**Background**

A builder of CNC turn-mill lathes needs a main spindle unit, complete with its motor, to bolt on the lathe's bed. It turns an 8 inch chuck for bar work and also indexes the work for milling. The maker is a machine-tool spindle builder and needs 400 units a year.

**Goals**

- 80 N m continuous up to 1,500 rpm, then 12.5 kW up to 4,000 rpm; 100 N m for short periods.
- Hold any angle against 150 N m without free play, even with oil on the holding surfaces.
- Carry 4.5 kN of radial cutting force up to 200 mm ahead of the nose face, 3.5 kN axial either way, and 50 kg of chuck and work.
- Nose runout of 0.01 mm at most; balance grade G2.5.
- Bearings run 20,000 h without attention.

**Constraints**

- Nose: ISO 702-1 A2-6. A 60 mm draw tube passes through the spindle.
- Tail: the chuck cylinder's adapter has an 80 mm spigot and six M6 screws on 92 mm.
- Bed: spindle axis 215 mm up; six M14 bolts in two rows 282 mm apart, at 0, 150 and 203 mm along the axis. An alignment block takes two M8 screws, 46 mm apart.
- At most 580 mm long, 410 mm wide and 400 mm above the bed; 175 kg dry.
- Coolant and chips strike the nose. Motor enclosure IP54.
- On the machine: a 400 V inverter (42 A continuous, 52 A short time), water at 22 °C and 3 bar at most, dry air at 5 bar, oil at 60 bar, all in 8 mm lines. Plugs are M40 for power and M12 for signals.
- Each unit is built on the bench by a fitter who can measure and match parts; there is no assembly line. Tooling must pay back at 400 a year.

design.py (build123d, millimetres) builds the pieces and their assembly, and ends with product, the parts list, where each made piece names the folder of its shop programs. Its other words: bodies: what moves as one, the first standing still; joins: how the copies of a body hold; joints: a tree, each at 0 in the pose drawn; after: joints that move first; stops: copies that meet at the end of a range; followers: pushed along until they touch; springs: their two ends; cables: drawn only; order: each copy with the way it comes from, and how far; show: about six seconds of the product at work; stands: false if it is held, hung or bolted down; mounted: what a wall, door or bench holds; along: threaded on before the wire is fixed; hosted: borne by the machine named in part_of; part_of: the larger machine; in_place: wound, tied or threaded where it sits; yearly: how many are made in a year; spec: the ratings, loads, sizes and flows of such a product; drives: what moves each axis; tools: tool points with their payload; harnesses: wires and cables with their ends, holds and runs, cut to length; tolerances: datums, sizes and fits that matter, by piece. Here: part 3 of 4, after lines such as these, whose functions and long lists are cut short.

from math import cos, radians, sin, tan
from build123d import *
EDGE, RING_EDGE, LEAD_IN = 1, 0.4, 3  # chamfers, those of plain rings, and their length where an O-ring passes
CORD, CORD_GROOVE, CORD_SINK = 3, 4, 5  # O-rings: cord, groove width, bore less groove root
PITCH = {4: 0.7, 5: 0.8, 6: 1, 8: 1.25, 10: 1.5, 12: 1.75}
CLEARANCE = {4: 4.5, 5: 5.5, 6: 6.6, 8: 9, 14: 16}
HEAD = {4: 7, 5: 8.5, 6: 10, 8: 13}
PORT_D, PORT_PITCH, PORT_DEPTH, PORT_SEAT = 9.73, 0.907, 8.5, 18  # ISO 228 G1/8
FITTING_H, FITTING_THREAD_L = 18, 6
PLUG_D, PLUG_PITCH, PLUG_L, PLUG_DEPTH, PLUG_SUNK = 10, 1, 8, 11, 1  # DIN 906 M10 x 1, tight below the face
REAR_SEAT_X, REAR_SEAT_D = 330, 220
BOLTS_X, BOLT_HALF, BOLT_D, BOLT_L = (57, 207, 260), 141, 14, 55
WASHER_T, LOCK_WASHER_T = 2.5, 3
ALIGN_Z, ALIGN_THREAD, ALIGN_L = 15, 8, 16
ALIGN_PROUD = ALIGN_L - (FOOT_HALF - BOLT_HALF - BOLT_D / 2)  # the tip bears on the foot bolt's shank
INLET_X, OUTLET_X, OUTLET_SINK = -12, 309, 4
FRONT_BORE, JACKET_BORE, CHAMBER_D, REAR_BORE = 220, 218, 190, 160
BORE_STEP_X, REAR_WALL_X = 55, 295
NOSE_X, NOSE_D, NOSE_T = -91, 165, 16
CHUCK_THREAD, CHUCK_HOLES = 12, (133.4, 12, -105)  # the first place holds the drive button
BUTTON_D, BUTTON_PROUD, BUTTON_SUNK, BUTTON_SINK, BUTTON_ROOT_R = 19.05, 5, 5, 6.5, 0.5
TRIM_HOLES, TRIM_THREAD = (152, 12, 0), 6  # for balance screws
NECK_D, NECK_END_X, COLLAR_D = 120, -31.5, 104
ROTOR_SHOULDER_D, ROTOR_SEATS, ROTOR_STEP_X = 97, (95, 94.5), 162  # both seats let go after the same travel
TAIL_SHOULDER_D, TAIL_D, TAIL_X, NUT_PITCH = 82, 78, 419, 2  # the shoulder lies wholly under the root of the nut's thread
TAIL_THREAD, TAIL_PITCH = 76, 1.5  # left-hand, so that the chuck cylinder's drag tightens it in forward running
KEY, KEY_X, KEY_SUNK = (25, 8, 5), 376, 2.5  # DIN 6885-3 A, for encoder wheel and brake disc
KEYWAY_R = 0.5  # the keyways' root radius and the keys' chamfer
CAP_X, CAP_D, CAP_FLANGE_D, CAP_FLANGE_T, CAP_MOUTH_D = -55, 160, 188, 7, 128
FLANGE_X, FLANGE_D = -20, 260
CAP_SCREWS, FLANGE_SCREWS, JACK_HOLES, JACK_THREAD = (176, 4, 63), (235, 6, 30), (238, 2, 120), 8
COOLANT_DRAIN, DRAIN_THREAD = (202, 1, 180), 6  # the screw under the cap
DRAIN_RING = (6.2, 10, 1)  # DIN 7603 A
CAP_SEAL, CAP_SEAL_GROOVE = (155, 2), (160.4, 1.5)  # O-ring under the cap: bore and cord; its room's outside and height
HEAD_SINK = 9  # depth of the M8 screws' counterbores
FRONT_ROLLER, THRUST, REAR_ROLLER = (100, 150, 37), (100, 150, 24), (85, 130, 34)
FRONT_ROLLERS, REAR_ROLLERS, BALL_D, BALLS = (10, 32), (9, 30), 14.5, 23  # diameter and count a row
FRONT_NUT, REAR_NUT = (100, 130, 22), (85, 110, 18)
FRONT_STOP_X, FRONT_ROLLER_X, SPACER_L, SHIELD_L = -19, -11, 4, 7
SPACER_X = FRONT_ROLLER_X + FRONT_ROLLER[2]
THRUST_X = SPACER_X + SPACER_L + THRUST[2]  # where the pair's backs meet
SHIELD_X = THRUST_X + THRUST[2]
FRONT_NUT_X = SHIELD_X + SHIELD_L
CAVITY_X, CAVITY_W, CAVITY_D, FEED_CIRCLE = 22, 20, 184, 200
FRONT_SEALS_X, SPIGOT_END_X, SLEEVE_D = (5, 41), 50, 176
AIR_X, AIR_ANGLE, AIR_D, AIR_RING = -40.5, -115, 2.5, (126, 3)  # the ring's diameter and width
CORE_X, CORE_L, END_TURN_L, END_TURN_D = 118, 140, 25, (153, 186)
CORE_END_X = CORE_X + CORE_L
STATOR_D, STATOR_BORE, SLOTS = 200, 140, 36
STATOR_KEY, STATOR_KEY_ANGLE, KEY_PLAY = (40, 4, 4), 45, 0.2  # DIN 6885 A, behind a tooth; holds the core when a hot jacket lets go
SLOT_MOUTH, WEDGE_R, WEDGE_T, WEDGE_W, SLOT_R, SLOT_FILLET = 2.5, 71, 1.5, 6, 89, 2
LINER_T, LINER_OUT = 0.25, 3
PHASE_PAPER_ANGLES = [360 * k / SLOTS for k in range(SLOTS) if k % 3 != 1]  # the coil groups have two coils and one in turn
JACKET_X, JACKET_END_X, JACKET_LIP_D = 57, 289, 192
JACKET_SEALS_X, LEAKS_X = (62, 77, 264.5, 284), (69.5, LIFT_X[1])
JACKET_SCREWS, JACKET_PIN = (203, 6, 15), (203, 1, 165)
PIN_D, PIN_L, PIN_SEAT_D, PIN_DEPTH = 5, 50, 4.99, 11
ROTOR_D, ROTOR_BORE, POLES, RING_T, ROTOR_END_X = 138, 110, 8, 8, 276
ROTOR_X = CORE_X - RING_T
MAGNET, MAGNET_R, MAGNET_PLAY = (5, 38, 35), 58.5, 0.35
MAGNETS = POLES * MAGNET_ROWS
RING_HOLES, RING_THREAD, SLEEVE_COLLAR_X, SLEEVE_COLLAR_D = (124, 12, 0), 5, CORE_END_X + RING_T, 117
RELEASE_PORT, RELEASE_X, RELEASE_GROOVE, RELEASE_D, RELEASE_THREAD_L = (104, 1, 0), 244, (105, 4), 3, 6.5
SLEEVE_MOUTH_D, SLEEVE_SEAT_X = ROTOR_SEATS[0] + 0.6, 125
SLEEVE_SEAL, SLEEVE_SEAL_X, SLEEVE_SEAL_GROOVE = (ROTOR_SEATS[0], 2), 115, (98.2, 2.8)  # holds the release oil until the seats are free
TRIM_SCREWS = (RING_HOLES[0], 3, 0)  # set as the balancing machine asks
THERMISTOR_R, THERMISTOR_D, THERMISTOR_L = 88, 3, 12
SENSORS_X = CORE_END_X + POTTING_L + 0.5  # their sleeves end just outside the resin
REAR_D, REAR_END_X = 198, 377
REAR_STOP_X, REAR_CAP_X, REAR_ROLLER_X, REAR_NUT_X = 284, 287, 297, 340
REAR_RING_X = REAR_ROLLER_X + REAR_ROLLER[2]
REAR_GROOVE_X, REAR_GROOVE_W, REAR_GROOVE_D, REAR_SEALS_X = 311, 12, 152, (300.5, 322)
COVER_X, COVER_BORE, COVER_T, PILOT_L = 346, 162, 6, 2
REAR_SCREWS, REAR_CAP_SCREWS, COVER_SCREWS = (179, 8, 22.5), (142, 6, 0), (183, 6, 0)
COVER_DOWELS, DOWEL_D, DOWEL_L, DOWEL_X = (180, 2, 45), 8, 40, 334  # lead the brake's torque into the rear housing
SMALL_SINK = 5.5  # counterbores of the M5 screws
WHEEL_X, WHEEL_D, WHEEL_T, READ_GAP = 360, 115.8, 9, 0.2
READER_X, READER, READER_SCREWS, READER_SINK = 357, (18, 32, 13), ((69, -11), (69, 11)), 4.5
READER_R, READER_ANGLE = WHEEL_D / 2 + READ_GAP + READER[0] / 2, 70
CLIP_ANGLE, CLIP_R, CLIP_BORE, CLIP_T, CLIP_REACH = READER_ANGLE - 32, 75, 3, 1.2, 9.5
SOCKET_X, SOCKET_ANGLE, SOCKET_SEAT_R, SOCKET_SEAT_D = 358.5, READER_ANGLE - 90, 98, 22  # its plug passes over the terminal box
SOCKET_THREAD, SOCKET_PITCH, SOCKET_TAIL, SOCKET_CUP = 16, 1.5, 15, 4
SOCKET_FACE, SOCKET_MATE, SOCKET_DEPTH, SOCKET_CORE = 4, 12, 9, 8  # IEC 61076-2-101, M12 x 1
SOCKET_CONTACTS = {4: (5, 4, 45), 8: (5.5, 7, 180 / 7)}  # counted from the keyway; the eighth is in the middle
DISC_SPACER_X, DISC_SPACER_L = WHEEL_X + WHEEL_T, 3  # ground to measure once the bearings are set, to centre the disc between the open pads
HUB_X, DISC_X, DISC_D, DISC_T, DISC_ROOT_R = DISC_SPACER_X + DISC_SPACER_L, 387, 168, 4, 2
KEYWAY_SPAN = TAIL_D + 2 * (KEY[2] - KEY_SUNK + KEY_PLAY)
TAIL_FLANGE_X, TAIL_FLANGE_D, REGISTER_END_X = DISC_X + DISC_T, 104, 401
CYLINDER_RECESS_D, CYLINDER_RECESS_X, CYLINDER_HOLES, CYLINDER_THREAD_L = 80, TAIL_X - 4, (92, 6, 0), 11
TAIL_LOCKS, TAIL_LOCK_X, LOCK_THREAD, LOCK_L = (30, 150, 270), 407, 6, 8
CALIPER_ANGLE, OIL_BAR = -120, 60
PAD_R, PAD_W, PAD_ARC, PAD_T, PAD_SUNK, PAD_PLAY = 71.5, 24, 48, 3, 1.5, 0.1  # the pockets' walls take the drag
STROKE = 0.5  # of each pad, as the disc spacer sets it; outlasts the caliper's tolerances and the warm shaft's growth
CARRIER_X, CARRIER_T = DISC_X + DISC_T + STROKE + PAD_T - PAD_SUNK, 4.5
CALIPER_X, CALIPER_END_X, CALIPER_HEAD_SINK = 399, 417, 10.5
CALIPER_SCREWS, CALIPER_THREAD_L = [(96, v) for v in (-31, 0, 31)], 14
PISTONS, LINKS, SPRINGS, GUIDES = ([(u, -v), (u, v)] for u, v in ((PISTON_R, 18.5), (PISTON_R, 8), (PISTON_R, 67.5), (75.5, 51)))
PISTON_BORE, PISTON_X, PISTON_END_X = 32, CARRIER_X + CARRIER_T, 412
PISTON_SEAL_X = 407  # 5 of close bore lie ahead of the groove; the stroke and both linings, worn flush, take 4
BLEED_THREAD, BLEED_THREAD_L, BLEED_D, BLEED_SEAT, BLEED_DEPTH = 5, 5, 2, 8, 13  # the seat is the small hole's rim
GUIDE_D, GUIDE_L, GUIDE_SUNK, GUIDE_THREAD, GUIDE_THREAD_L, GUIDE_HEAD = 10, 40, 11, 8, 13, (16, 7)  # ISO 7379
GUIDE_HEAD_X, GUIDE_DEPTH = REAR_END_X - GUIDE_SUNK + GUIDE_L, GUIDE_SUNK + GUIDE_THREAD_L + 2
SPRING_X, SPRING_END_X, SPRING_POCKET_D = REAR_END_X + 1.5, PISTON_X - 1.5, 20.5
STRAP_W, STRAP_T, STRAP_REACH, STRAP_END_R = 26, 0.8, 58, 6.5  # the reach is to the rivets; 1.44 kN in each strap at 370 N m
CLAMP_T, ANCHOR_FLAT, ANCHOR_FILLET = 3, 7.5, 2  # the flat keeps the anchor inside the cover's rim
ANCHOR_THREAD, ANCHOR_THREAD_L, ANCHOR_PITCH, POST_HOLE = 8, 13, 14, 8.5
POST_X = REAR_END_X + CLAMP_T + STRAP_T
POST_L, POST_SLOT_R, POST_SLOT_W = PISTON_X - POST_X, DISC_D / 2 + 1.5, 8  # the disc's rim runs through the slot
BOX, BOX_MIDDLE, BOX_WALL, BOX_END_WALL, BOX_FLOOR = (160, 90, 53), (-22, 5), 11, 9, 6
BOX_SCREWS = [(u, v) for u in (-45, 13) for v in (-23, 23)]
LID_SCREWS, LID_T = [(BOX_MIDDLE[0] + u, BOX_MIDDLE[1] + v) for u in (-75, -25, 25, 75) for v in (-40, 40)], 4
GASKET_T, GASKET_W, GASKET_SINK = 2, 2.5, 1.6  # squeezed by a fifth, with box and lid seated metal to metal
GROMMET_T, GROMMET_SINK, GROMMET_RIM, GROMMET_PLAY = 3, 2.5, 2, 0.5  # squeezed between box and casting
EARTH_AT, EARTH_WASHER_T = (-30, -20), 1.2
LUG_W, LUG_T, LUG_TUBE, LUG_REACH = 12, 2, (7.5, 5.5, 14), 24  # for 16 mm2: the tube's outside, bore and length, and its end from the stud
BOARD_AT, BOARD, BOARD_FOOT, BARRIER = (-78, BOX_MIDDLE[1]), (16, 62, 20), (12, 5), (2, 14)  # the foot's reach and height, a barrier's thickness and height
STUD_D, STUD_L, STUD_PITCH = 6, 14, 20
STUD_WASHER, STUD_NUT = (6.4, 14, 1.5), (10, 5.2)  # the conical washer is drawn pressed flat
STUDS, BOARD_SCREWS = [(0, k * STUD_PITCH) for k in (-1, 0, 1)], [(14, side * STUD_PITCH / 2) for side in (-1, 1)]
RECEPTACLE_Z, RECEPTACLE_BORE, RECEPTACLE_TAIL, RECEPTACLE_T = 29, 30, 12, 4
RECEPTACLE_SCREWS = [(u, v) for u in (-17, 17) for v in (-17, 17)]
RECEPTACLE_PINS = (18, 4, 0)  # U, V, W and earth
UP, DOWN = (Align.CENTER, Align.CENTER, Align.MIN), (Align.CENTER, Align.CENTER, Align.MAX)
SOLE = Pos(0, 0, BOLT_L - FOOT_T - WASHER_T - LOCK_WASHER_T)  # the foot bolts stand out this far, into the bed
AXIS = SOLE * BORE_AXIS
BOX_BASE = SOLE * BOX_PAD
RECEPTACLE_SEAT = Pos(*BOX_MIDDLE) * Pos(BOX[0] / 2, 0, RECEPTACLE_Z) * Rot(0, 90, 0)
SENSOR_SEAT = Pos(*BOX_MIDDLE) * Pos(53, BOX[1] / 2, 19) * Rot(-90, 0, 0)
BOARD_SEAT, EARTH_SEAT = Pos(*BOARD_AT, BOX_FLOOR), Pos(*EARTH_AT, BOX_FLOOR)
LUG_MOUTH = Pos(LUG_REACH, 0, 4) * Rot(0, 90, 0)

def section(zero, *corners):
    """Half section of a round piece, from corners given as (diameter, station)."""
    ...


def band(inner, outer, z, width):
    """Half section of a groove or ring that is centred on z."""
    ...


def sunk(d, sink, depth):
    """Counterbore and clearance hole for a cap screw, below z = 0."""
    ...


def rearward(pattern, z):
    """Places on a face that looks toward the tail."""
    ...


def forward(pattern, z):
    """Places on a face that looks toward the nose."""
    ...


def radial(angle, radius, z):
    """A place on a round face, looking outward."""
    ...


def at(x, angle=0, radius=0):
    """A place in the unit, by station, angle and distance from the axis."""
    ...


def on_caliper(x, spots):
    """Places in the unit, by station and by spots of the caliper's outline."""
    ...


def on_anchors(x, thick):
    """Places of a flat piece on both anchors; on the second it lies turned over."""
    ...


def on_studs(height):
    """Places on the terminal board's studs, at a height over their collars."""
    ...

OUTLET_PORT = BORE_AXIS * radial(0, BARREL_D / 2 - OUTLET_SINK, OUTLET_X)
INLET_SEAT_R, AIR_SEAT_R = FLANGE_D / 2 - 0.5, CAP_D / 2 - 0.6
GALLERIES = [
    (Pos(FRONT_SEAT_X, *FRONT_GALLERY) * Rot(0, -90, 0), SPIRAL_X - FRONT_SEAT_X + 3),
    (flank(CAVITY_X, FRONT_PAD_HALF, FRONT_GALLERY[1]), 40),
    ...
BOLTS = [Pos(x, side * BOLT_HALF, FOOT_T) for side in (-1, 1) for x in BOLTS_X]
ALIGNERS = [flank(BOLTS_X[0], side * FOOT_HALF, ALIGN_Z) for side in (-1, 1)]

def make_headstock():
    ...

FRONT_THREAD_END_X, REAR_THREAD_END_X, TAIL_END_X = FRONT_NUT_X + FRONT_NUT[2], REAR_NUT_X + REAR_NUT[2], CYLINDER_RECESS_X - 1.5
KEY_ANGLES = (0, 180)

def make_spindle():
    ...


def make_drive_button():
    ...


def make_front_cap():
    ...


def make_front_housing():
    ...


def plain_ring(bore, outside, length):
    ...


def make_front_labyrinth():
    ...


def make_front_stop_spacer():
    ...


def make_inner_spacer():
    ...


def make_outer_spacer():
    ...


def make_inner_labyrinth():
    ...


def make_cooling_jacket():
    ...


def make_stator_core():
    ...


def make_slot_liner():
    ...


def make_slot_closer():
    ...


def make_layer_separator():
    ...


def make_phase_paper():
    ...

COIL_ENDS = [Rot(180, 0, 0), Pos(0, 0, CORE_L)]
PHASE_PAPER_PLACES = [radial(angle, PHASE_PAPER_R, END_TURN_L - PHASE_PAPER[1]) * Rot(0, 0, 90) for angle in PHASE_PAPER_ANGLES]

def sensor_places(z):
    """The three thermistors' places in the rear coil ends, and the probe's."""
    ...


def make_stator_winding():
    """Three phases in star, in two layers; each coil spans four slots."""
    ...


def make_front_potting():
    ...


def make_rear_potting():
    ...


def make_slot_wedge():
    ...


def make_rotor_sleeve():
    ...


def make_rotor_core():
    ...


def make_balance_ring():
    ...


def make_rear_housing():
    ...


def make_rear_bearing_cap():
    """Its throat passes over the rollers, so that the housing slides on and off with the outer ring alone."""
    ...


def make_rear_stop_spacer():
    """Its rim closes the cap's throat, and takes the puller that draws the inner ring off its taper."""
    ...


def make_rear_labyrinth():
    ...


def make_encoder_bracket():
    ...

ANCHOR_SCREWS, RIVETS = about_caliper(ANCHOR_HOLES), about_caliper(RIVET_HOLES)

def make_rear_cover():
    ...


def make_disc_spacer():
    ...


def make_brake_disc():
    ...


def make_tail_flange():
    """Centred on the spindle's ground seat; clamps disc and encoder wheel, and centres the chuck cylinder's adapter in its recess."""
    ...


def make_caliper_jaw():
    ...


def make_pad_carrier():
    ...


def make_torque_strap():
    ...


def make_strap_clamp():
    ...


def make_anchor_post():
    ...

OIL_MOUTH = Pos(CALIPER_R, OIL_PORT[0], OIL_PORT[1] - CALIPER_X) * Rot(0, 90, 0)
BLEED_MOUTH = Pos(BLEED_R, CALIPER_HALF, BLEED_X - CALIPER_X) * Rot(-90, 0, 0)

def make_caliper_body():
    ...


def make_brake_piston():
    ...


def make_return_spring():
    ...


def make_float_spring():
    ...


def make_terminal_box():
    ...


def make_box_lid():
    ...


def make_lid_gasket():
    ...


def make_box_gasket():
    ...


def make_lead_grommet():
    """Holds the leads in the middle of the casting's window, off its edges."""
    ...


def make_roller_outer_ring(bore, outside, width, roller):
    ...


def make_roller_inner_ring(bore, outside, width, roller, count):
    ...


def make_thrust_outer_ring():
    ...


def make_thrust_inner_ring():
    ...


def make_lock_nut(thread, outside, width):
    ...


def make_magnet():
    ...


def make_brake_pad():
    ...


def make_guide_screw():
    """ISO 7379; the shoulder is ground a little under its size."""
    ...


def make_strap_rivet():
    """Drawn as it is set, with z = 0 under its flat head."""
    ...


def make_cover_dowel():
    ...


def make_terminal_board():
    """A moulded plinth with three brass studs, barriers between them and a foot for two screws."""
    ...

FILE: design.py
def make_cable_lug(stud):
    """A tubular lug; the wire leaves along x."""
    outside, bore, length = LUG_TUBE
    with BuildPart() as lug:
        with BuildSketch():
            with Locations((LUG_W / 4, 0)):
                SlotOverall(1.5 * LUG_W, LUG_W)
            Circle(CLEARANCE[stud] / 2, mode=Mode.SUBTRACT)
        extrude(amount=LUG_T)
        with Locations(LUG_MOUTH):
            Cylinder(outside / 2, length, align=DOWN)
            Hole(bore / 2, length - 3)
    return lug.part


def make_terminal_nut():
    flats, height = STUD_NUT
    with BuildPart() as nut:
        Cylinder(0.6 * flats, height, align=UP)
        chamfer(nut.edges().filter_by(GeomType.CIRCLE), flats / 10)
        extrude(hexagon(flats), height, mode=Mode.INTERSECT)
        Hole(STUD_D / 2)
    return nut.part


def make_thermistor():
    with BuildPart() as bead:
        Cylinder(THERMISTOR_D / 2, THERMISTOR_L, align=DOWN)
    return bead.part


def make_encoder_wheel():
    """Keyed to the shaft, so that it keeps the rotor's pole position."""
    with BuildPart() as wheel:
        add(plain_ring(TAIL_D, WHEEL_D, WHEEL_T))  # 384 teeth of module 0.3
        Box(KEYWAY_SPAN, KEY[1], WHEEL_T, align=UP, mode=Mode.SUBTRACT)
    return wheel.part


def make_encoder_head():
    with BuildPart() as head:
        with Locations((READER_R, 0)):
            Box(*READER, align=UP)
        fillet(head.edges().filter_by(Axis.Z), 2)
        with Locations((0, 0, READER[2])), Locations(*READER_SCREWS):
            add(sunk(4, READER_SINK, READER[2]), mode=Mode.SUBTRACT)
    return head.part


def make_cable_clip():
    """P-clip; the wires run along y."""
    loop = CLIP_BORE / 2 + CLIP_T
    with BuildPart() as clip:
        with BuildSketch(Plane.XZ):
            Rectangle(CLIP_REACH + 5, 2 * CLIP_T, align=(Align.MAX, Align.MIN))
            with Locations((0, loop)):
                Circle(loop)
                Circle(CLIP_BORE / 2, mode=Mode.SUBTRACT)
        extrude(amount=5, both=True)
        fillet(clip.edges().filter_by(Axis.Z).group_by(Axis.X)[0], 4)
        with Locations((-CLIP_REACH, 0)):
            Hole(CLEARANCE[4] / 2)
    return clip.part


def socket_contacts(pins):
    """Places of an M12 socket's contacts, by their numbers."""
    return [*rearward(SOCKET_CONTACTS[pins], 0), Pos()][:pins]


def make_signal_socket(pins):
    """M12 A-coded panel socket."""
    with BuildPart() as socket:
        Cylinder(10, SOCKET_FACE, align=UP)
        Cylinder(SOCKET_THREAD / 2, SOCKET_TAIL, align=DOWN)
        revolve(band(SOCKET_CORE, SOCKET_MATE, SOCKET_FACE, 2 * SOCKET_DEPTH), Axis.Z, mode=Mode.SUBTRACT)
        with Locations((SOCKET_CORE / 2, 0, SOCKET_FACE)):  # the coding keyway
            Box(1.6, 1.6, SOCKET_DEPTH, align=DOWN, mode=Mode.SUBTRACT)
        with Locations(*socket_contacts(pins)):
            Cylinder(0.6, SOCKET_TAIL + SOCKET_CUP, align=DOWN)
            Hole(0.55, SOCKET_DEPTH - SOCKET_FACE)
    return socket.part


def make_power_receptacle():
    """M40 flange receptacle with three power pins and earth."""
    with BuildPart() as receptacle:
        with BuildSketch():
            RectangleRounded(44, 44, 4)
            with Locations(*RECEPTACLE_SCREWS):
                Circle(CLEARANCE[4] / 2, mode=Mode.SUBTRACT)
        extrude(amount=RECEPTACLE_T)
        revolve(section(0, (0, -RECEPTACLE_TAIL), (RECEPTACLE_BORE, -RECEPTACLE_TAIL), (RECEPTACLE_BORE, 1), (36, 1), (36, 24), (40, 24),
                        (40, 38), (33, 38), (33, 20), (0, 20)), Axis.Z)
        with Locations(*rearward(RECEPTACLE_PINS, 0)):
            Cylinder(1.8, 33, align=UP)
    return receptacle.part


def hexagon(flats, z=0):
    with BuildSketch(Plane.XY.offset(z)) as outline:
        RegularPolygon(flats / 2, 6, major_radius=False)
    return outline.sketch


def make_tube_fitting():
    with BuildPart() as fitting:
        extrude(hexagon(13), FITTING_H)
        revolve(section(0, (0, 0), (16, 0), (16, 4), (12, 5.5), (12, 8.5), (16, 10), (16, FITTING_H - 2), (12, FITTING_H), (0, FITTING_H)),
                Axis.Z, mode=Mode.INTERSECT)
        Cylinder(PORT_D / 2, FITTING_THREAD_L, align=DOWN)
        with Locations((0, 0, FITTING_H)):
            CounterBoreHole(3, 4, 11)
    return fitting.part


def make_bleed_screw():
    """Drawn shut, with z = 0 at the mouth of its thread."""
    stem, tip = 3.8, 1.2
    with BuildPart() as screw:
        revolve(section(
            0, (0, 12), (3.5, 12), (4.8, 10), (3.5, 8), (3.5, 5), (BLEED_THREAD, 5), (BLEED_THREAD, 1 - BLEED_THREAD_L), (stem, 0.4 - BLEED_THREAD_L),
            (stem, (stem - BLEED_D) / 2 - BLEED_SEAT), (tip, (tip - BLEED_D) / 2 - BLEED_SEAT), (0, (tip - BLEED_D) / 2 - BLEED_SEAT)), Axis.Z)
        extrude(hexagon(7, 1.5), 3.5)
        with Locations((0, 0, 12)):
            Hole(0.75, 12 + BLEED_THREAD_L + 1)
        with Locations(Pos(0, 0, -BLEED_THREAD_L - 1) * Rot(90, 0, 0)):
            Hole(0.5)
    return screw.part


def make_gallery_plug():
    return make_set_screw(PLUG_D, PLUG_L)


def make_o_ring(inside, cord=CORD):
    with BuildPart() as ring:
        Torus((inside + cord) / 2, cord / 2)
    return ring.part


def make_cap_screw(d, length):
    with BuildPart() as screw:
        Cylinder(HEAD[d] / 2, d, align=UP)
        Cylinder(d / 2, length, align=DOWN)
        ends = screw.edges().filter_by(GeomType.CIRCLE).sort_by(Axis.Z)
        chamfer([ends[0], ends[-1]], d / 10)
        extrude(hexagon(round(0.8 * d), d), -0.55 * d, mode=Mode.SUBTRACT)
    return screw.part


def make_set_screw(d, length):
    with BuildPart() as screw:
        Cylinder(d / 2, length, align=DOWN)
        chamfer(screw.edges().filter_by(GeomType.CIRCLE), 0.5)
        extrude(hexagon(d / 2), -0.4 * length, mode=Mode.SUBTRACT)
    return screw.part


def make_foot_bolt():
    with BuildPart() as bolt:
        extrude(hexagon(21), 8.8)
        revolve(section(0, (0, 0), (25, 0), (25, 7.5), (20.5, 8.8), (0, 8.8)), Axis.Z, mode=Mode.INTERSECT)
        Cylinder(BOLT_D / 2, BOLT_L, align=DOWN)
        chamfer(bolt.edges().sort_by(Axis.Z)[0], EDGE)
    return bolt.part


def make_washer(bore, outside, thick):
    with BuildPart() as washer:
        revolve(band(bore, outside, thick / 2, thick), Axis.Z)
    return washer.part


def make_spring_washer(bore, outside, thick):
    with BuildPart() as washer:
        revolve(band(bore, outside, thick / 2, thick), Axis.Z)
        with Locations(Pos(outside / 2, 0, thick / 2) * Rot(30, 0, 0)):  # the slanting split
            Box(outside / 2, thick / 4, 4 * thick, mode=Mode.SUBTRACT)
    return washer.part


def make_jacket_pin():
    with BuildPart() as pin:
        Cylinder(PIN_D / 2, PIN_L, align=UP)
        chamfer(pin.edges().filter_by(GeomType.CIRCLE), 0.5)
    return pin.part


def make_key(length, width, height, edge=KEYWAY_R):
    with BuildPart() as key:
        with BuildSketch():
            SlotOverall(length, width)
        extrude(amount=height)
        chamfer(key.edges().filter_by(Plane.XY), edge)
    return key.part


INLET_SEAT = AXIS * radial(0, INLET_SEAT_R, INLET_X) * Rot(0, 0, 30)
OUTLET_SEAT = SOLE * OUTLET_PORT
AIR_SEAT = AXIS * radial(AIR_ANGLE, AIR_SEAT_R, AIR_X)
OIL_SEAT = at(CALIPER_X, CALIPER_ANGLE) * OIL_MOUTH
CLIP_SEAT = at(COVER_X + PILOT_L, CLIP_ANGLE, CLIP_R)
SOCKET_SEAT = AXIS * radial(SOCKET_ANGLE, SOCKET_SEAT_R, SOCKET_X)
SUPPLY_LUGS = on_studs(LUG_T)
WINDING_LUGS = [place * Rot(180, 0, 0) for place in SUPPLY_LUGS]  # back to back with the receptacle's, copper on copper

if __name__ == "__main__":
    m8x20, m6x16, m6x12 = make_cap_screw(8, 20), make_cap_screw(6, 16), make_cap_screw(6, 12)
    m5x45, m5x35, m5x16 = make_cap_screw(5, 45), make_cap_screw(5, 35), make_cap_screw(5, 16)
    m4x25, m4x12, set_m5, set_m6 = make_cap_screw(4, 25), make_cap_screw(4, 12), make_set_screw(5, 5), make_set_screw(6, 8)
    thrust_outer, thrust_inner, balance_ring = make_thrust_outer_ring(), make_thrust_inner_ring(), make_balance_ring()
    liner, wedge, magnet = make_slot_liner(), make_slot_wedge(), make_magnet()
    closer, separator, phase_paper = make_slot_closer(), make_layer_separator(), make_phase_paper()
    strap, strap_clamp, rivet = make_torque_strap(), make_strap_clamp(), make_strap_rivet()
    cable_lug, stud_washer, stud_nut, m4x10 = make_cable_lug(STUD_D), make_washer(*STUD_WASHER), make_terminal_nut(), make_cap_screw(4, 10)
    key, plug, fitting, lock_screw = make_key(*KEY), make_gallery_plug(), make_tube_fitting(), make_set_screw(LOCK_THREAD, LOCK_L)
    bolt, washer, lock_washer = make_foot_bolt(), make_washer(15, 28, WASHER_T), make_spring_washer(14.2, 24.1, LOCK_WASHER_T)
    front_seal, jacket_seal, rear_seal, brake_seal = (make_o_ring(bore - CORD_SINK) for bore in (FRONT_BORE, JACKET_BORE, REAR_BORE, PISTON_BORE))
    *thermistor_places, probe_place = sensor_places(SENSORS_X)
    back_to_back = [at(THRUST_X) * Rot(180, 0, 0), at(THRUST_X)]
    magnet_places = [at(x, 360 * k / POLES, MAGNET_R) for x in range(CORE_X, CORE_END_X, MAGNET[2]) for k in range(POLES)]
    rivet_places = [*[place * Rot(180, 0, 0) for place in on_caliper(POST_X - STRAP_T, RIVETS)], *on_caliper(PISTON_X + STRAP_T, RIVETS)]
    assembly = Compound(children=[
        SOLE * make_headstock(),  # Headstock-1
        *[SOLE * place * washer for place in BOLTS],  # Foot washer
        *[SOLE * place * Pos(0, 0, WASHER_T) * lock_washer for place in BOLTS],  # Foot spring washer
        *[SOLE * place * Pos(0, 0, WASHER_T + LOCK_WASHER_T) * bolt for place in BOLTS],  # Foot bolt
        *[SOLE * place * Pos(0, 0, ALIGN_PROUD) * make_set_screw(ALIGN_THREAD, ALIGN_L) for place in ALIGNERS],  # Alignment screw
        *[SOLE * mouth * Pos(0, 0, -PLUG_SUNK) * plug for mouth, _ in GALLERIES],  # Gallery plug
        at(SPIGOT_END_X - PLUG_SUNK, 0, FEED_CIRCLE / 2) * plug,  # Gallery plug-7
        *[seat * fitting for seat in (INLET_SEAT, OUTLET_SEAT, AIR_SEAT, OIL_SEAT)],  # Tube fitting

        at(NOSE_X) * make_spindle(),  # Spindle-1
        AXIS * forward(CHUCK_HOLES, NOSE_X - BUTTON_PROUD)[0] * make_drive_button(),  # Drive button-1
        AXIS * forward(CHUCK_HOLES, NOSE_X - BUTTON_PROUD + BUTTON_SINK)[0] * m6x12,  # Button screw-1
        *[AXIS * place * set_m6 for place in forward(TRIM_HOLES, NOSE_X + 2)],  # Balance screw
        at(CAP_X) * make_front_cap(),  # Front cap-1
        at(FLANGE_X + CAP_FLANGE_T - CAP_SEAL_GROOVE[1] + CAP_SEAL[1] / 2) * make_o_ring(*CAP_SEAL),  # Cap O-ring-1
        *[AXIS * place * m6x16 for place in forward(CAP_SCREWS, FLANGE_X)],  # Front cap screw
        at(FLANGE_X) * make_front_housing(),  # Front housing-1
        *[AXIS * place * m8x20 for place in forward(FLANGE_SCREWS, FLANGE_X + HEAD_SINK)],  # Front housing screw

        *[at(x) * front_seal for x in FRONT_SEALS_X],  # Front O-ring
        AXIS * forward(COOLANT_DRAIN, FLANGE_X)[0] * make_washer(*DRAIN_RING),  # Drain sealing ring-1
        AXIS * forward(COOLANT_DRAIN, FLANGE_X - DRAIN_RING[2])[0] * make_cap_screw(DRAIN_THREAD, 10),  # Drain screw-1
        at(NECK_END_X) * make_front_labyrinth(),  # Front labyrinth-1
        at(FRONT_STOP_X) * make_front_stop_spacer(),  # Front stop spacer-1
        at(FRONT_ROLLER_X) * make_roller_outer_ring(*FRONT_ROLLER, FRONT_ROLLERS[0]),  # Front roller bearing outer ring-1
        at(FRONT_ROLLER_X) * make_roller_inner_ring(*FRONT_ROLLER, *FRONT_ROLLERS),  # Front roller bearing inner ring-1
        at(SPACER_X) * make_inner_spacer(),  # Inner spacer-1
        at(SPACER_X) * make_outer_spacer(),  # Outer spacer-1
        *[place * thrust_outer for place in back_to_back],  # Angular contact bearing outer ring
        *[place * thrust_inner for place in back_to_back],  # Angular contact bearing inner ring
        at(SHIELD_X) * make_inner_labyrinth(),  # Inner labyrinth-1
        at(FRONT_NUT_X) * make_lock_nut(*FRONT_NUT),  # Front lock nut-1

        at(JACKET_X) * make_cooling_jacket(),  # Cooling jacket-1
        *[at(x) * jacket_seal for x in JACKET_SEALS_X],  # Jacket O-ring
        *[AXIS * place * m5x45 for place in rearward(JACKET_SCREWS, REAR_SEAT_X - SMALL_SINK)],  # Jacket screw
        AXIS * rearward(JACKET_PIN, REAR_SEAT_X - PIN_L)[0] * make_jacket_pin(),  # Jacket pin-1
        at(CORE_X) * make_stator_core(),  # Stator core-1
        *[at(CORE_X - LINER_OUT, 360 * k / SLOTS) * liner for k in range(SLOTS)],  # Slot liner
        *[at(CORE_X - LINER_OUT, 360 * k / SLOTS) * separator for k in range(SLOTS)],  # Layer separator
        at(CORE_X) * make_stator_winding(),  # Stator winding-1
        *[at(CORE_X) * end * place * phase_paper for end in COIL_ENDS for place in PHASE_PAPER_PLACES],  # Phase paper
        *[at(CORE_X - LINER_OUT, 360 * k / SLOTS) * closer for k in range(SLOTS)],  # Slot closer
        *[at(CORE_X - LINER_OUT, 360 * k / SLOTS, WEDGE_R + WEDGE_T / 2) * wedge for k in range(SLOTS)],  # Slot wedge
        *[AXIS * place * make_thermistor() for place in thermistor_places],  # Thermistor
        AXIS * probe_place * make_thermistor(),  # Temperature sensor-1
        AXIS * radial(STATOR_KEY_ANGLE, (STATOR_D - STATOR_KEY[2]) / 2, CORE_X + STATOR_KEY[0] / 2) * make_key(*STATOR_KEY, 0.2),  # Stator key-1
        at(CORE_X, 2 * STATOR_KEY_ANGLE) * Rot(180, 0, 0) * make_front_potting(),  # Front potting-1
        at(CORE_END_X) * make_rear_potting(),  # Rear potting-1
        at(ROTOR_X) * make_rotor_sleeve(),  # Rotor sleeve-1
        at(SLEEVE_SEAL_X) * make_o_ring(*SLEEVE_SEAL),  # Sleeve O-ring-1
        AXIS * rearward(RELEASE_PORT, ROTOR_END_X)[0] * set_m5,  # Release port screw-1
        at(CORE_X) * make_rotor_core(),  # Rotor core-1
        *[place * magnet for place in magnet_places],  # Magnet
        *[at(x) * balance_ring for x in (ROTOR_X, CORE_END_X)],  # Balance ring
        *[AXIS * place * set_m5 for place in forward(TRIM_SCREWS, ROTOR_X) + rearward(TRIM_SCREWS, SLEEVE_COLLAR_X)],  # Trim screw

        at(REAR_WALL_X) * make_rear_housing(),  # Rear housing-1
        *[AXIS * place * m8x20 for place in rearward(REAR_SCREWS, COVER_X - HEAD_SINK)],  # Rear housing screw
        *[at(x) * rear_seal for x in REAR_SEALS_X],  # Rear O-ring
        at(REAR_CAP_X) * make_rear_bearing_cap(),  # Rear bearing cap-1
        *[AXIS * place * m5x16 for place in forward(REAR_CAP_SCREWS, REAR_CAP_X + SMALL_SINK)],  # Rear cap screw
        at(REAR_STOP_X) * make_rear_stop_spacer(),  # Rear stop spacer-1
        at(REAR_ROLLER_X) * make_roller_outer_ring(*REAR_ROLLER, REAR_ROLLERS[0]),  # Rear roller bearing outer ring-1
        at(REAR_ROLLER_X) * make_roller_inner_ring(*REAR_ROLLER, *REAR_ROLLERS),  # Rear roller bearing inner ring-1
        at(REAR_RING_X) * make_rear_labyrinth(),  # Rear labyrinth-1
        at(REAR_NUT_X) * make_lock_nut(*REAR_NUT),  # Rear lock nut-1
        at(WHEEL_X) * make_encoder_wheel(),  # Encoder wheel-1
        at(COVER_X + PILOT_L, READER_ANGLE) * make_encoder_bracket(),  # Encoder bracket-1
        at(READER_X, READER_ANGLE) * make_encoder_head(),  # Encoder head-1
        *[at(READER_X + READER[2] - READER_SINK, READER_ANGLE) * Pos(*spot) * m4x25 for spot in READER_SCREWS],  # Encoder screw
        CLIP_SEAT * make_cable_clip(),  # Cable clip-1
        CLIP_SEAT * Pos(-CLIP_REACH, 0, 2 * CLIP_T) * m4x10,  # Clip screw-1
        at(COVER_X) * make_rear_cover(),  # Rear cover-1
        *[AXIS * place * m5x35 for place in rearward(COVER_SCREWS, REAR_END_X - SMALL_SINK)],  # Rear cover screw
        *[AXIS * place * make_cover_dowel() for place in rearward(COVER_DOWELS, DOWEL_X)],  # Cover dowel
        SOCKET_SEAT * make_signal_socket(8),  # Encoder socket-1

        *[AXIS * radial(angle, TAIL_D / 2 - KEY_SUNK, KEY_X) * key for angle in KEY_ANGLES],  # Key
        at(DISC_SPACER_X) * make_disc_spacer(),  # Disc spacer-1
        at(HUB_X) * make_brake_disc(),  # Brake disc-1
        at(TAIL_FLANGE_X) * make_tail_flange(),  # Tail flange-1
        *[AXIS * radial(angle, TAIL_THREAD / 2 + LOCK_L, TAIL_LOCK_X) * lock_screw for angle in TAIL_LOCKS],  # Tail lock screw
        at(REAR_END_X, CALIPER_ANGLE) * make_caliper_jaw(),  # Caliper jaw-1
        at(CARRIER_X, CALIPER_ANGLE) * make_pad_carrier(),  # Pad carrier-1
        *[at(x, CALIPER_ANGLE) * make_brake_pad() for x in (DISC_X - STROKE - PAD_T, DISC_X + DISC_T + STROKE)],  # Brake pad
        *[place * make_return_spring() for place in on_caliper(SPRING_X, SPRINGS)],  # Return spring
        at(CALIPER_X, CALIPER_ANGLE) * make_caliper_body(),  # Caliper body-1
        *[place * make_brake_piston() for place in on_caliper(PISTON_X, PISTONS)],  # Brake piston
        *[place * brake_seal for place in on_caliper(PISTON_SEAL_X, PISTONS)],  # Brake O-ring
        *[place * m8x20 for place in on_caliper(CALIPER_END_X - CALIPER_HEAD_SINK, CALIPER_SCREWS)],  # Caliper screw
        at(CALIPER_X, CALIPER_ANGLE) * BLEED_MOUTH * make_bleed_screw(),  # Bleed screw-1
        *[place * make_float_spring() for place in on_caliper(PISTON_X, GUIDES)],  # Float spring
        *[place * make_guide_screw() for place in on_caliper(GUIDE_HEAD_X, GUIDES)],  # Guide screw
        *[place * strap for x in (POST_X - STRAP_T, PISTON_X) for place in on_anchors(x, STRAP_T)],  # Torque strap
        *[place * rivet for place in rivet_places],  # Strap rivet
        *[place * strap_clamp for x in (REAR_END_X, PISTON_X + STRAP_T) for place in on_anchors(x, CLAMP_T)],  # Strap clamp
        *[place * make_anchor_post() for place in on_anchors(POST_X, POST_L)],  # Anchor post
        *[place * make_cap_screw(ANCHOR_THREAD, 35) for place in on_caliper(PISTON_X + STRAP_T + CLAMP_T, ANCHOR_SCREWS)],  # Anchor screw

        BOX_BASE * Pos(0, 0, GASKET_SINK - GASKET_T) * make_box_gasket(),  # Box gasket-1
        BOX_BASE * Pos(0, 0, GROMMET_SINK - GROMMET_T) * make_lead_grommet(),  # Lead grommet-1
        BOX_BASE * make_terminal_box(),  # Terminal box-1
        *[BOX_BASE * Pos(*spot, BOX_FLOOR) * m5x16 for spot in BOX_SCREWS],  # Box screw
        BOX_BASE * EARTH_SEAT * make_cable_lug(5),  # Earth lug-1
        BOX_BASE * Pos(*EARTH_AT, BOX_FLOOR + LUG_T) * make_spring_washer(5.1, 9.2, EARTH_WASHER_T),  # Earth spring washer-1
        BOX_BASE * Pos(*EARTH_AT, BOX_FLOOR + LUG_T + EARTH_WASHER_T) * m5x16,  # Earth screw-1
        BOX_BASE * BOARD_SEAT * make_terminal_board(),  # Terminal board-1
        *[BOX_BASE * BOARD_SEAT * Pos(*spot, BOARD_FOOT[1]) * m4x10 for spot in BOARD_SCREWS],  # Board screw
        *[place * cable_lug for place in WINDING_LUGS + SUPPLY_LUGS],  # Cable lug
        *[place * stud_washer for place in on_studs(2 * LUG_T)],  # Terminal spring washer
        *[place * stud_nut for place in on_studs(2 * LUG_T + STUD_WASHER[2])],  # Terminal nut
        BOX_BASE * RECEPTACLE_SEAT * make_power_receptacle(),  # Power receptacle-1
        *[BOX_BASE * RECEPTACLE_SEAT * Pos(*spot, RECEPTACLE_T) * m4x12 for spot in RECEPTACLE_SCREWS],  # Receptacle screw
        BOX_BASE * SENSOR_SEAT * make_signal_socket(4),  # Thermistor socket-1
        BOX_BASE * Pos(0, 0, BOX[2] - GASKET_SINK) * make_lid_gasket(),  # Lid gasket-1
        BOX_BASE * Pos(0, 0, BOX[2]) * make_box_lid(),  # Box lid-1
        *[BOX_BASE * Pos(*spot, BOX[2] + LID_T) * m4x12 for spot in LID_SCREWS],  # Lid screw
    ])


def copies(name, last, first=1):
    return [f"{name}-{k}" for k in range(first, last + 1)]


def point(place, x=0, y=0, z=0):
    return [round(v, 3) for v in (place * Pos(x, y, z)).position]


def made(name, material, finish, **more):
    return {name: {"folder": name.lower().replace(" ", "_"), "material": material, "finish": finish, **more}}


def bought(name, sold_as, material, finish, grams, **more):
    return {name: {"bought": sold_as, "material": material, "finish": finish, "grams": grams, **more}}


def thread(male, d, pitch, z0, z1, place=Pos(), **more):
    return {"male": male, "d": d, "pitch": pitch, "from": point(place, z=z0), "to": point(place, z=z1), **more}


def soldered(copy, back, contacts, out):
    """A harness's end, with each wire on its own contact behind a connector."""
    return {"on": copy, "by": "solder", "at": point(back), "out": out, "pins": {str(k): point(back * place) for k, place in enumerate(contacts, 1)}}


def ground_seat(d, z, size, position=0.005):
    """A round face that runs true to the piece's datums."""
    return {"at": [0, d / 2, z], "size": size, "position": position, "ra": 0.4}


def ground_taper(one, other):
    """One of the spindle's tapers between two corners, gauged in its middle plane."""
    d, x = ((a + b) / 2 for a, b in zip(one, other))
    return {"at": [0, round(d / 2, 3), x - NOSE_X], "d": round(d, 3), "size": [0, 0.01], "position": 0.003, "ra": 0.4}


def placed(d, z, place=0.005):
    """A plane face, measured from the first datum."""
    return {"at": [0, d / 2, z], "place": place}


def sized(d, z, size):
    """A round face of a close fit or a narrow gap."""
    return {"at": [0, d / 2, z], "size": size}


def bores(spots, d, z, size, position, place=Pos()):
    return [{"at": point(place, *spot, z), "d": d, "size": size, "position": position} for spot in spots]


def dowel_holes(z):
    return [{"at": point(place), "d": DOWEL_D, "size": "H7"} for place in rearward(COVER_DOWELS, z)]


def crimped(lug, place, on="Terminal board-1", stud=STUD_D):
    """A harness's end in a cable lug, which is crimped on once the lead is cut to length."""
    return {"on": on, "drawn": lug, "by": f"ring M{stud}", "at": point(place * LUG_MOUTH), "out": TAIL, "row": FAR, "fitted_in_place": True}


def pigtail(net, colour, contact, terminal, length, *amps):
    """One of the receptacle's four leads; it is crimped into its contact on the bench"""
    return {"name": f"Supply {net}", "after": terminal["drawn"],
            "ends": {"pin": {"on": "Power receptacle-1", "by": "solder", "at": point(PINS * contact), "out": NOSE}, "lug": terminal},
            "runs": [["pin", length, "lug"]],
            "wires": [[net, "pin.1", "lug.1", f"16 mm2 {colour} PTFE", *amps]]}


def spring(copy, one, other):
    """A spring between two ends, each a body and a place."""
    return {"copy": copy, "from": [one[0], point(one[1])], "to": [other[0], point(other[1])]}


def sensor_leads(copy, angle):
    return {"on": copy, "by": "lead", "at": point(at(SENSORS_X, angle, THERMISTOR_R)), "out": TAIL, "row": outward(angle), "pitch": 1.2}


def branch(angle):
    """Where a sensor's leads join those that run round behind the coil ends."""
    return {"at": point(at(SENSORS_X + 5, angle + 7, THERMISTOR_R)), "along": outward(angle + 97)}


def grommet_hold(u, v, d):
    return {"by": "Lead grommet-1", "at": point(BOX_BASE, u, v, GROMMET_SINK - GROMMET_T / 2), "along": FAR}


def toleranced(datums, *features):
    return {"general": "ISO 2768-mK", "datums": datums, "features": list(features)}


def toleranced_ring(land, length, place, *rounds):
    """A ring in a clamped stack: its width on the diameter land, and round faces as (diameter, band)."""
    return toleranced([[0, land / 2, 0]], placed(land, length, place), *[sized(d, 2, size) for d, size in rounds])


def o_ring(inside, cord=CORD):
    return {"bought": f"ORING {inside}x{cord}", "material": "rubber FKM"}


def put(names, way, travel):
    return {"put": [names] if isinstance(names, str) else names, "from": way, "travel": travel}


def outward(angle):
    return [0, round(-sin(radians(angle)), 6), round(cos(radians(angle)), 6)]


NOSE, TAIL, ABOVE, BELOW, NEAR, FAR = [-1, 0, 0], [1, 0, 0], [0, 0, 1], [0, 0, -1], [0, -1, 0], [0, 1, 0]
POLISHED, BRIGHT, BLACK, BEARING_STEEL = "polished steel", "bright steel", "blackened steel", "bearing steel 100Cr6"
NN3020 = "cylindrical roller bearing NN3020K, 100 x 150 x 37, 151 kN, P4"
NN3017 = "cylindrical roller bearing NN3017K, 85 x 130 x 34, 125 kN, P4"
B7020 = "angular contact bearing 7020, 100 x 150 x 24, 25 deg, P4"
ENCODER = "magnetic gear encoder, 384 teeth, 5 V, 1 Vpp with reference mark"
ROTOR_FITS = tuple(zip(ROTOR_SEATS, ((SLEEVE_SEAT_X + ROTOR_STEP_X) / 2, (RELEASE_X + ROTOR_END_X) / 2)))
LEADS_X, SENSORS = CORE_END_X + END_TURN_L, [*copies("Thermistor", 3), "Temperature sensor-1"]
PINS, CUPS = BOX_BASE * RECEPTACLE_SEAT * Pos(0, 0, -RECEPTACLE_TAIL), Pos(0, 0, -SOCKET_TAIL - SOCKET_CUP)
*PHASE_PINS, EARTH_PIN = rearward(RECEPTACLE_PINS, 0)
# Each phase: its colour, the free lengths of the winding's lead past the grommet and of the receptacle's, and the receptacle's contact
PHASES = {"U": ("brown", 76, 103, PHASE_PINS[2]), "V": ("black", 74, 102, PHASE_PINS[0]), "W": ("grey", 80, 102, PHASE_PINS[1])}
PHASE_PAPERS = copies("Phase paper", 2 * len(PHASE_PAPER_ANGLES))
STRAPS = list(zip(copies("Torque strap", 4), ["Caliper jaw-1"] * 2 + ["Pad carrier-1"] * 2))
SOCKET_THREADS = [thread(True, SOCKET_THREAD, SOCKET_PITCH, 0, -SOCKET_TAIL), thread(False, SOCKET_MATE, 1, SOCKET_FACE, SOCKET_FACE - SOCKET_DEPTH)]

product = {
    "name": "Lathe main spindle unit with built-in motor",
    "part_of": "CNC turn-mill lathe",
    "yearly": 400,
    "stands": False,
    "mounted": ["Headstock-1", *copies("Foot bolt", len(BOLTS))],
    "pieces": {
        **made("Headstock", "cast iron GJL-300", "#5a5b5d paint"),
        **made("Spindle", "case-hardening steel 20MnCr5", POLISHED, threads=[
            thread(True, FRONT_NUT[0], NUT_PITCH, FRONT_NUT_X - NOSE_X, FRONT_THREAD_END_X + 1.5 - NOSE_X),
            thread(True, REAR_NUT[0], NUT_PITCH, REAR_NUT_X - NOSE_X, REAR_THREAD_END_X + 1.5 - NOSE_X),
            thread(True, TAIL_THREAD, TAIL_PITCH, REGISTER_END_X - NOSE_X, TAIL_END_X - NOSE_X, left=True),
            *[thread(False, CHUCK_THREAD, PITCH[CHUCK_THREAD], 0, -NOSE_T, place) for place in forward(CHUCK_HOLES, 0)[1:]]]),
        **made("Drive button", "steel C45", POLISHED),
        **made("Front cap", "steel C45", POLISHED),
        **made("Front housing", "alloy steel 42CrMo4", POLISHED),
        **made("Front labyrinth", "steel C45", BRIGHT),
        **made("Front stop spacer", BEARING_STEEL, BRIGHT),
        **made("Inner spacer", BEARING_STEEL, BRIGHT),
        **made("Outer spacer", BEARING_STEEL, BRIGHT),
        **made("Inner labyrinth", "steel C45", BRIGHT),
        **made("Cooling jacket", "aluminium 6061-T6", "anodised aluminium"),
        **made("Stator core", "electrical steel M270-35A", "steel"),
        **made("Slot liner", "aramid paper", "aramid paper"),
        **made("Stator winding", "copper winding", "copper"),
        **made("Slot closer", "aramid paper", "aramid paper"),
        **made("Layer separator", "aramid paper", "aramid paper"),
        **made("Phase paper", "aramid paper", "aramid paper"),
        **made("Slot wedge", "G10 laminate", "green plastic"),
        **made("Front potting", "cast epoxy", "black plastic"),
        **made("Rear potting", "cast epoxy", "black plastic"),
        **made("Rotor sleeve", "alloy steel 42CrMo4", BRIGHT),
        **made("Rotor core", "electrical steel M270-35A", "steel"),
        **made("Balance ring", "stainless steel 304", "stainless steel"),
        **made("Rear housing", "alloy steel 42CrMo4", POLISHED),
        **made("Rear bearing cap", "steel C45", BRIGHT),
        **made("Rear stop spacer", BEARING_STEEL, BRIGHT),
        **made("Rear labyrinth", "steel C45", BRIGHT),
        **made("Encoder bracket", "aluminium 6061-T6", "aluminium"),
        **made("Rear cover", "steel C45", POLISHED),
        **made("Disc spacer", "alloy steel 42CrMo4", BRIGHT),
        **made("Brake disc", "alloy steel 42CrMo4", BRIGHT),
        **made("Tail flange", "steel C45", BRIGHT, threads=[
            thread(False, TAIL_THREAD, TAIL_PITCH, REGISTER_END_X - TAIL_FLANGE_X, CYLINDER_RECESS_X - TAIL_FLANGE_X, left=True)]),
        **made("Caliper jaw", "steel C45", BLACK),
        **made("Pad carrier", "steel C45", BLACK),
        **made("Caliper body", "steel C45", BLACK),
        **made("Brake piston", "stainless steel 420", POLISHED),
        **made("Return spring", "spring steel", "steel"),
        **made("Float spring", "spring steel", "steel"),
        **made("Torque strap", "spring steel", BLACK, flexible=True),
        **made("Strap clamp", "steel C45", BLACK),
        **made("Anchor post", "steel C45", BLACK),
        **made("Terminal box", "aluminium 6061-T6", "aluminium"),
        **made("Box lid", "aluminium 5052-H32", "aluminium"),
        **made("Lid gasket", "rubber NBR", "black rubber"),
        **made("Box gasket", "rubber NBR", "black rubber"),
        **made("Lead grommet", "rubber NBR", "black rubber"),
        **bought("Front roller bearing outer ring", NN3020, BEARING_STEEL, BRIGHT, 924),
        **bought("Front roller bearing inner ring", NN3020, BEARING_STEEL, BRIGHT, 1226),
        **bought("Rear roller bearing outer ring", NN3017, BEARING_STEEL, BRIGHT, 680),
        **bought("Rear roller bearing inner ring", NN3017, BEARING_STEEL, BRIGHT, 870),
        **bought("Angular contact bearing outer ring", B7020, BEARING_STEEL, BRIGHT, 585),
        **bought("Angular contact bearing inner ring", B7020, BEARING_STEEL, BRIGHT, 715),
        **bought("Front lock nut", "precision lock nut M100 x 2, 130 x 22, radial screws", "alloy steel 42CrMo4", BLACK, 880,
                 threads=[thread(False, FRONT_NUT[0], NUT_PITCH, 0, FRONT_NUT[2])]),
        **bought("Rear lock nut", "precision lock nut M85 x 2, 110 x 18, radial screws", "alloy steel 42CrMo4", BLACK, 500,
                 threads=[thread(False, REAR_NUT[0], NUT_PITCH, 0, REAR_NUT[2])]),
        **bought("Magnet", "block magnet NdFeB N38UH, 38 x 35 x 5", "magnet NdFeB", "nickel", 50),
        **bought("Thermistor", "PTC thermistor 150 C for windings, DIN 44081, with leads", "epoxy", "black plastic", 0.2),
        **bought("Temperature sensor", "Pt1000 temperature sensor for windings, 3 x 12, with leads", "epoxy", "black plastic", 0.2),
        **bought("Encoder wheel", ENCODER, "steel C45", BLACK, 400),
        **bought("Encoder head", ENCODER, "aluminium", "black plastic", 25),
        **bought("Cable clip", "nylon P-clip 3 mm, 10 wide, M4, black", "PA6", "black plastic", 0.5, flexible=True),
        **bought("Brake pad", "sintered friction segment, 24 wide, 3 thick", "sintered bronze", "bronze", 36),
        **bought("Guide screw", "shoulder screw 10 x 40, M8, ISO 7379, 12.9, thread lock", "alloy steel 42CrMo4", BLACK, 39,
                 threads=[thread(True, GUIDE_THREAD, PITCH[GUIDE_THREAD], -GUIDE_L, -GUIDE_L - GUIDE_THREAD_L)]),
        **bought("Strap rivet", "solid flat-head rivet DIN 7338 A 5 x 6, steel", "cold-heading steel C10C", "zinc steel", 1.5, set=True),
        **bought("Cover dowel", "hardened dowel pin 8 m6 x 40 with drawing thread, ISO 8735", BEARING_STEEL, BRIGHT, 14),
        **bought("Terminal board", "motor terminal board, 3 brass studs M6, 690 V, 63 A", "BMC", "black plastic", 60, threads=[
            thread(True, STUD_D, PITCH[STUD_D], BOARD[2], BOARD[2] + STUD_L, Pos(*spot)) for spot in STUDS]),
        **bought("Cable lug", "tubular cable lug 16 mm2, hole M6, tinned copper", "copper", "tin", 5.5),
        **bought("Earth lug", "tubular cable lug 16 mm2, hole M5, tinned copper", "copper", "tin", 5.5),
        **bought("Encoder socket", "circular connector M12 A, 8 pins, panel, front mount, 30 V, 2 A", "brass", "nickel", 21, threads=SOCKET_THREADS),
        **bought("Thermistor socket", "circular connector M12 A, 4 pins, panel, front mount, 250 V, 4 A", "brass", "nickel", 21, threads=SOCKET_THREADS),
        **bought("Power receptacle", "power connector M40, flange receptacle with seal, 3 + PE, 630 V, 70 A", "zinc", "nickel", 150),
        **bought("Tube fitting", "compression fitting G1/8, 8 mm tube, straight, with sealing ring, 100 bar", "brass", "nickel", 16,
                 threads=[thread(True, PORT_D, PORT_PITCH, 0, -FITTING_THREAD_L)]),
        **bought("Bleed screw", "brake bleed screw M5, hexagon 7, 90 deg cone", "steel C45", "zinc steel", 2.5,
                 threads=[thread(True, BLEED_THREAD, PITCH[BLEED_THREAD], 0, 1 - BLEED_THREAD_L)]),
        **bought("Gallery plug", "taper screw plug DIN906 M10x1, stainless, hexagon socket 5", "stainless steel 304", "stainless steel", 4,
                 threads=[thread(True, PLUG_D, PLUG_PITCH, 0, -PLUG_L)]),
        **bought("Tail lock screw", "set screw M6 x 8, hexagon socket, with brass pad that spares the thread", "alloy steel 42CrMo4", BLACK, 1.3,
                 threads=[thread(True, LOCK_THREAD, PITCH[LOCK_THREAD], 0, -LOCK_L)]),
        **bought("Drain sealing ring", "flat sealing ring DIN 7603 6 x 10 x 1, copper, for M6", "copper", "copper", 0.4),
        **bought("Key", "parallel key, low form, DIN6885-3 A 8 x 5 x 25, steel C45", "steel C45", "steel", 7.2),
        **bought("Stator key", "parallel key DIN6885 A 4 x 4 x 40, steel C45", "steel C45", "steel", 4.9),
        **bought("Foot spring washer", "spring lock washer M14, DIN 127 B, 14.2 x 24.1 x 3", "spring steel", "zinc steel", 6.2),
        **bought("Earth spring washer", "spring lock washer M5, DIN 127 B, 5.1 x 9.2 x 1.2", "spring steel", "zinc steel", 0.4),
        **bought("Terminal spring washer", "conical spring washer M6, DIN 6796, 6.4 x 14 x 1.5", "spring steel", "zinc steel", 1.4),
        "Terminal nut": {"bought": "ISO4032 M6", "material": "brass", "finish": "brass"},
        "Cap O-ring": o_ring(*CAP_SEAL),
        "Sleeve O-ring": o_ring(*SLEEVE_SEAL),
        "Front O-ring": o_ring(FRONT_BORE - CORD_SINK),
        "Jacket O-ring": o_ring(JACKET_BORE - CORD_SINK),
        "Rear O-ring": o_ring(REAR_BORE - CORD_SINK),
        "Brake O-ring": o_ring(PISTON_BORE - CORD_SINK),
        "Foot bolt": {"bought": "ISO4017 M14x55", "finish": "zinc steel", "hosted": True},
        "Foot washer": {"bought": "ISO7089 M14", "finish": "zinc steel"},
        "Alignment screw": {"bought": f"ISO4026 M{ALIGN_THREAD}x{ALIGN_L}", "finish": "zinc steel"},
        "Balance screw": {"bought": "ISO4026 M6x8 thread lock", "finish": "zinc steel"},
        "Release port screw": {"bought": "ISO4026 M5x5 thread lock"},
        "Trim screw": {"bought": "ISO4026 M5x5 thread lock", "material": "stainless steel 304", "finish": "stainless steel"},
        "Jacket pin": {"bought": "ISO2338 5x50"},
        "Button screw": {"bought": "ISO4762 M6x12 thread lock", "finish": "zinc steel"},
        "Drain screw": {"bought": "ISO4762 M6x10", "material": "stainless steel 304", "finish": "stainless steel"},
        "Front cap screw": {"bought": "ISO4762 M6x16", "finish": "zinc steel"},
        "Front housing screw": {"bought": "ISO4762 M8x20", "finish": "zinc steel"},
        "Rear housing screw": {"bought": "ISO4762 M8x20", "finish": "zinc steel"},
        "Jacket screw": {"bought": "ISO4762 M5x45"},
        "Rear cap screw": {"bought": "ISO4762 M5x16 thread lock"},
        "Encoder screw": {"bought": "ISO4762 M4x25"},
        "Clip screw": {"bought": "ISO4762 M4x10"},
        "Rear cover screw": {"bought": "ISO4762 M5x35"},
        "Caliper screw": {"bought": "ISO4762 M8x20", "finish": "zinc steel"},
        "Anchor screw": {"bought": "ISO4762 M8x35 12.9"},  # at 35 N m, so that friction holds the anchor at twice its load
        "Board screw": {"bought": "ISO4762 M4x10 thread lock"},  # which also seals their through holes
        "Box screw": {"bought": "ISO4762 M5x16"},
        "Earth screw": {"bought": "ISO4762 M5x16"},
        "Receptacle screw": {"bought": "ISO4762 M4x12 thread lock"},  # which also seals their through holes
        "Lid screw": {"bought": "ISO4762 M4x12"},
    },
    "bodies": {
        "headstock": ["Headstock-1"],
        "shaft": [  # cages, balls and rollers go with the inner rings, though they run at under half their speed
            "Spindle-1", "Drive button-1", "Button screw-1", *copies("Balance screw", TRIM_HOLES[1]), "Front labyrinth-1", "Front stop spacer-1",
            "Front roller bearing inner ring-1", "Inner spacer-1", *copies("Angular contact bearing inner ring", 2), "Inner labyrinth-1",
            "Front lock nut-1", "Rotor sleeve-1", "Sleeve O-ring-1", "Release port screw-1", "Rotor core-1", *copies("Magnet", MAGNETS),
            *copies("Balance ring", 2), *copies("Trim screw", 6), "Rear stop spacer-1", "Rear roller bearing inner ring-1", "Rear labyrinth-1",
            "Rear lock nut-1", "Encoder wheel-1", *copies("Key", 2), "Disc spacer-1", "Brake disc-1", "Tail flange-1", *copies("Tail lock screw", 3)],
        "piston": ["Pad carrier-1", "Brake pad-2", *copies("Brake piston", 2), *copies("Brake O-ring", 2), *copies("Strap rivet", 8, 5)],
        "caliper": ["Caliper jaw-1", "Brake pad-1", "Caliper body-1", *copies("Caliper screw", 3), "Bleed screw-1", "Tube fitting-4",
                    *copies("Strap rivet", 4)],
    },
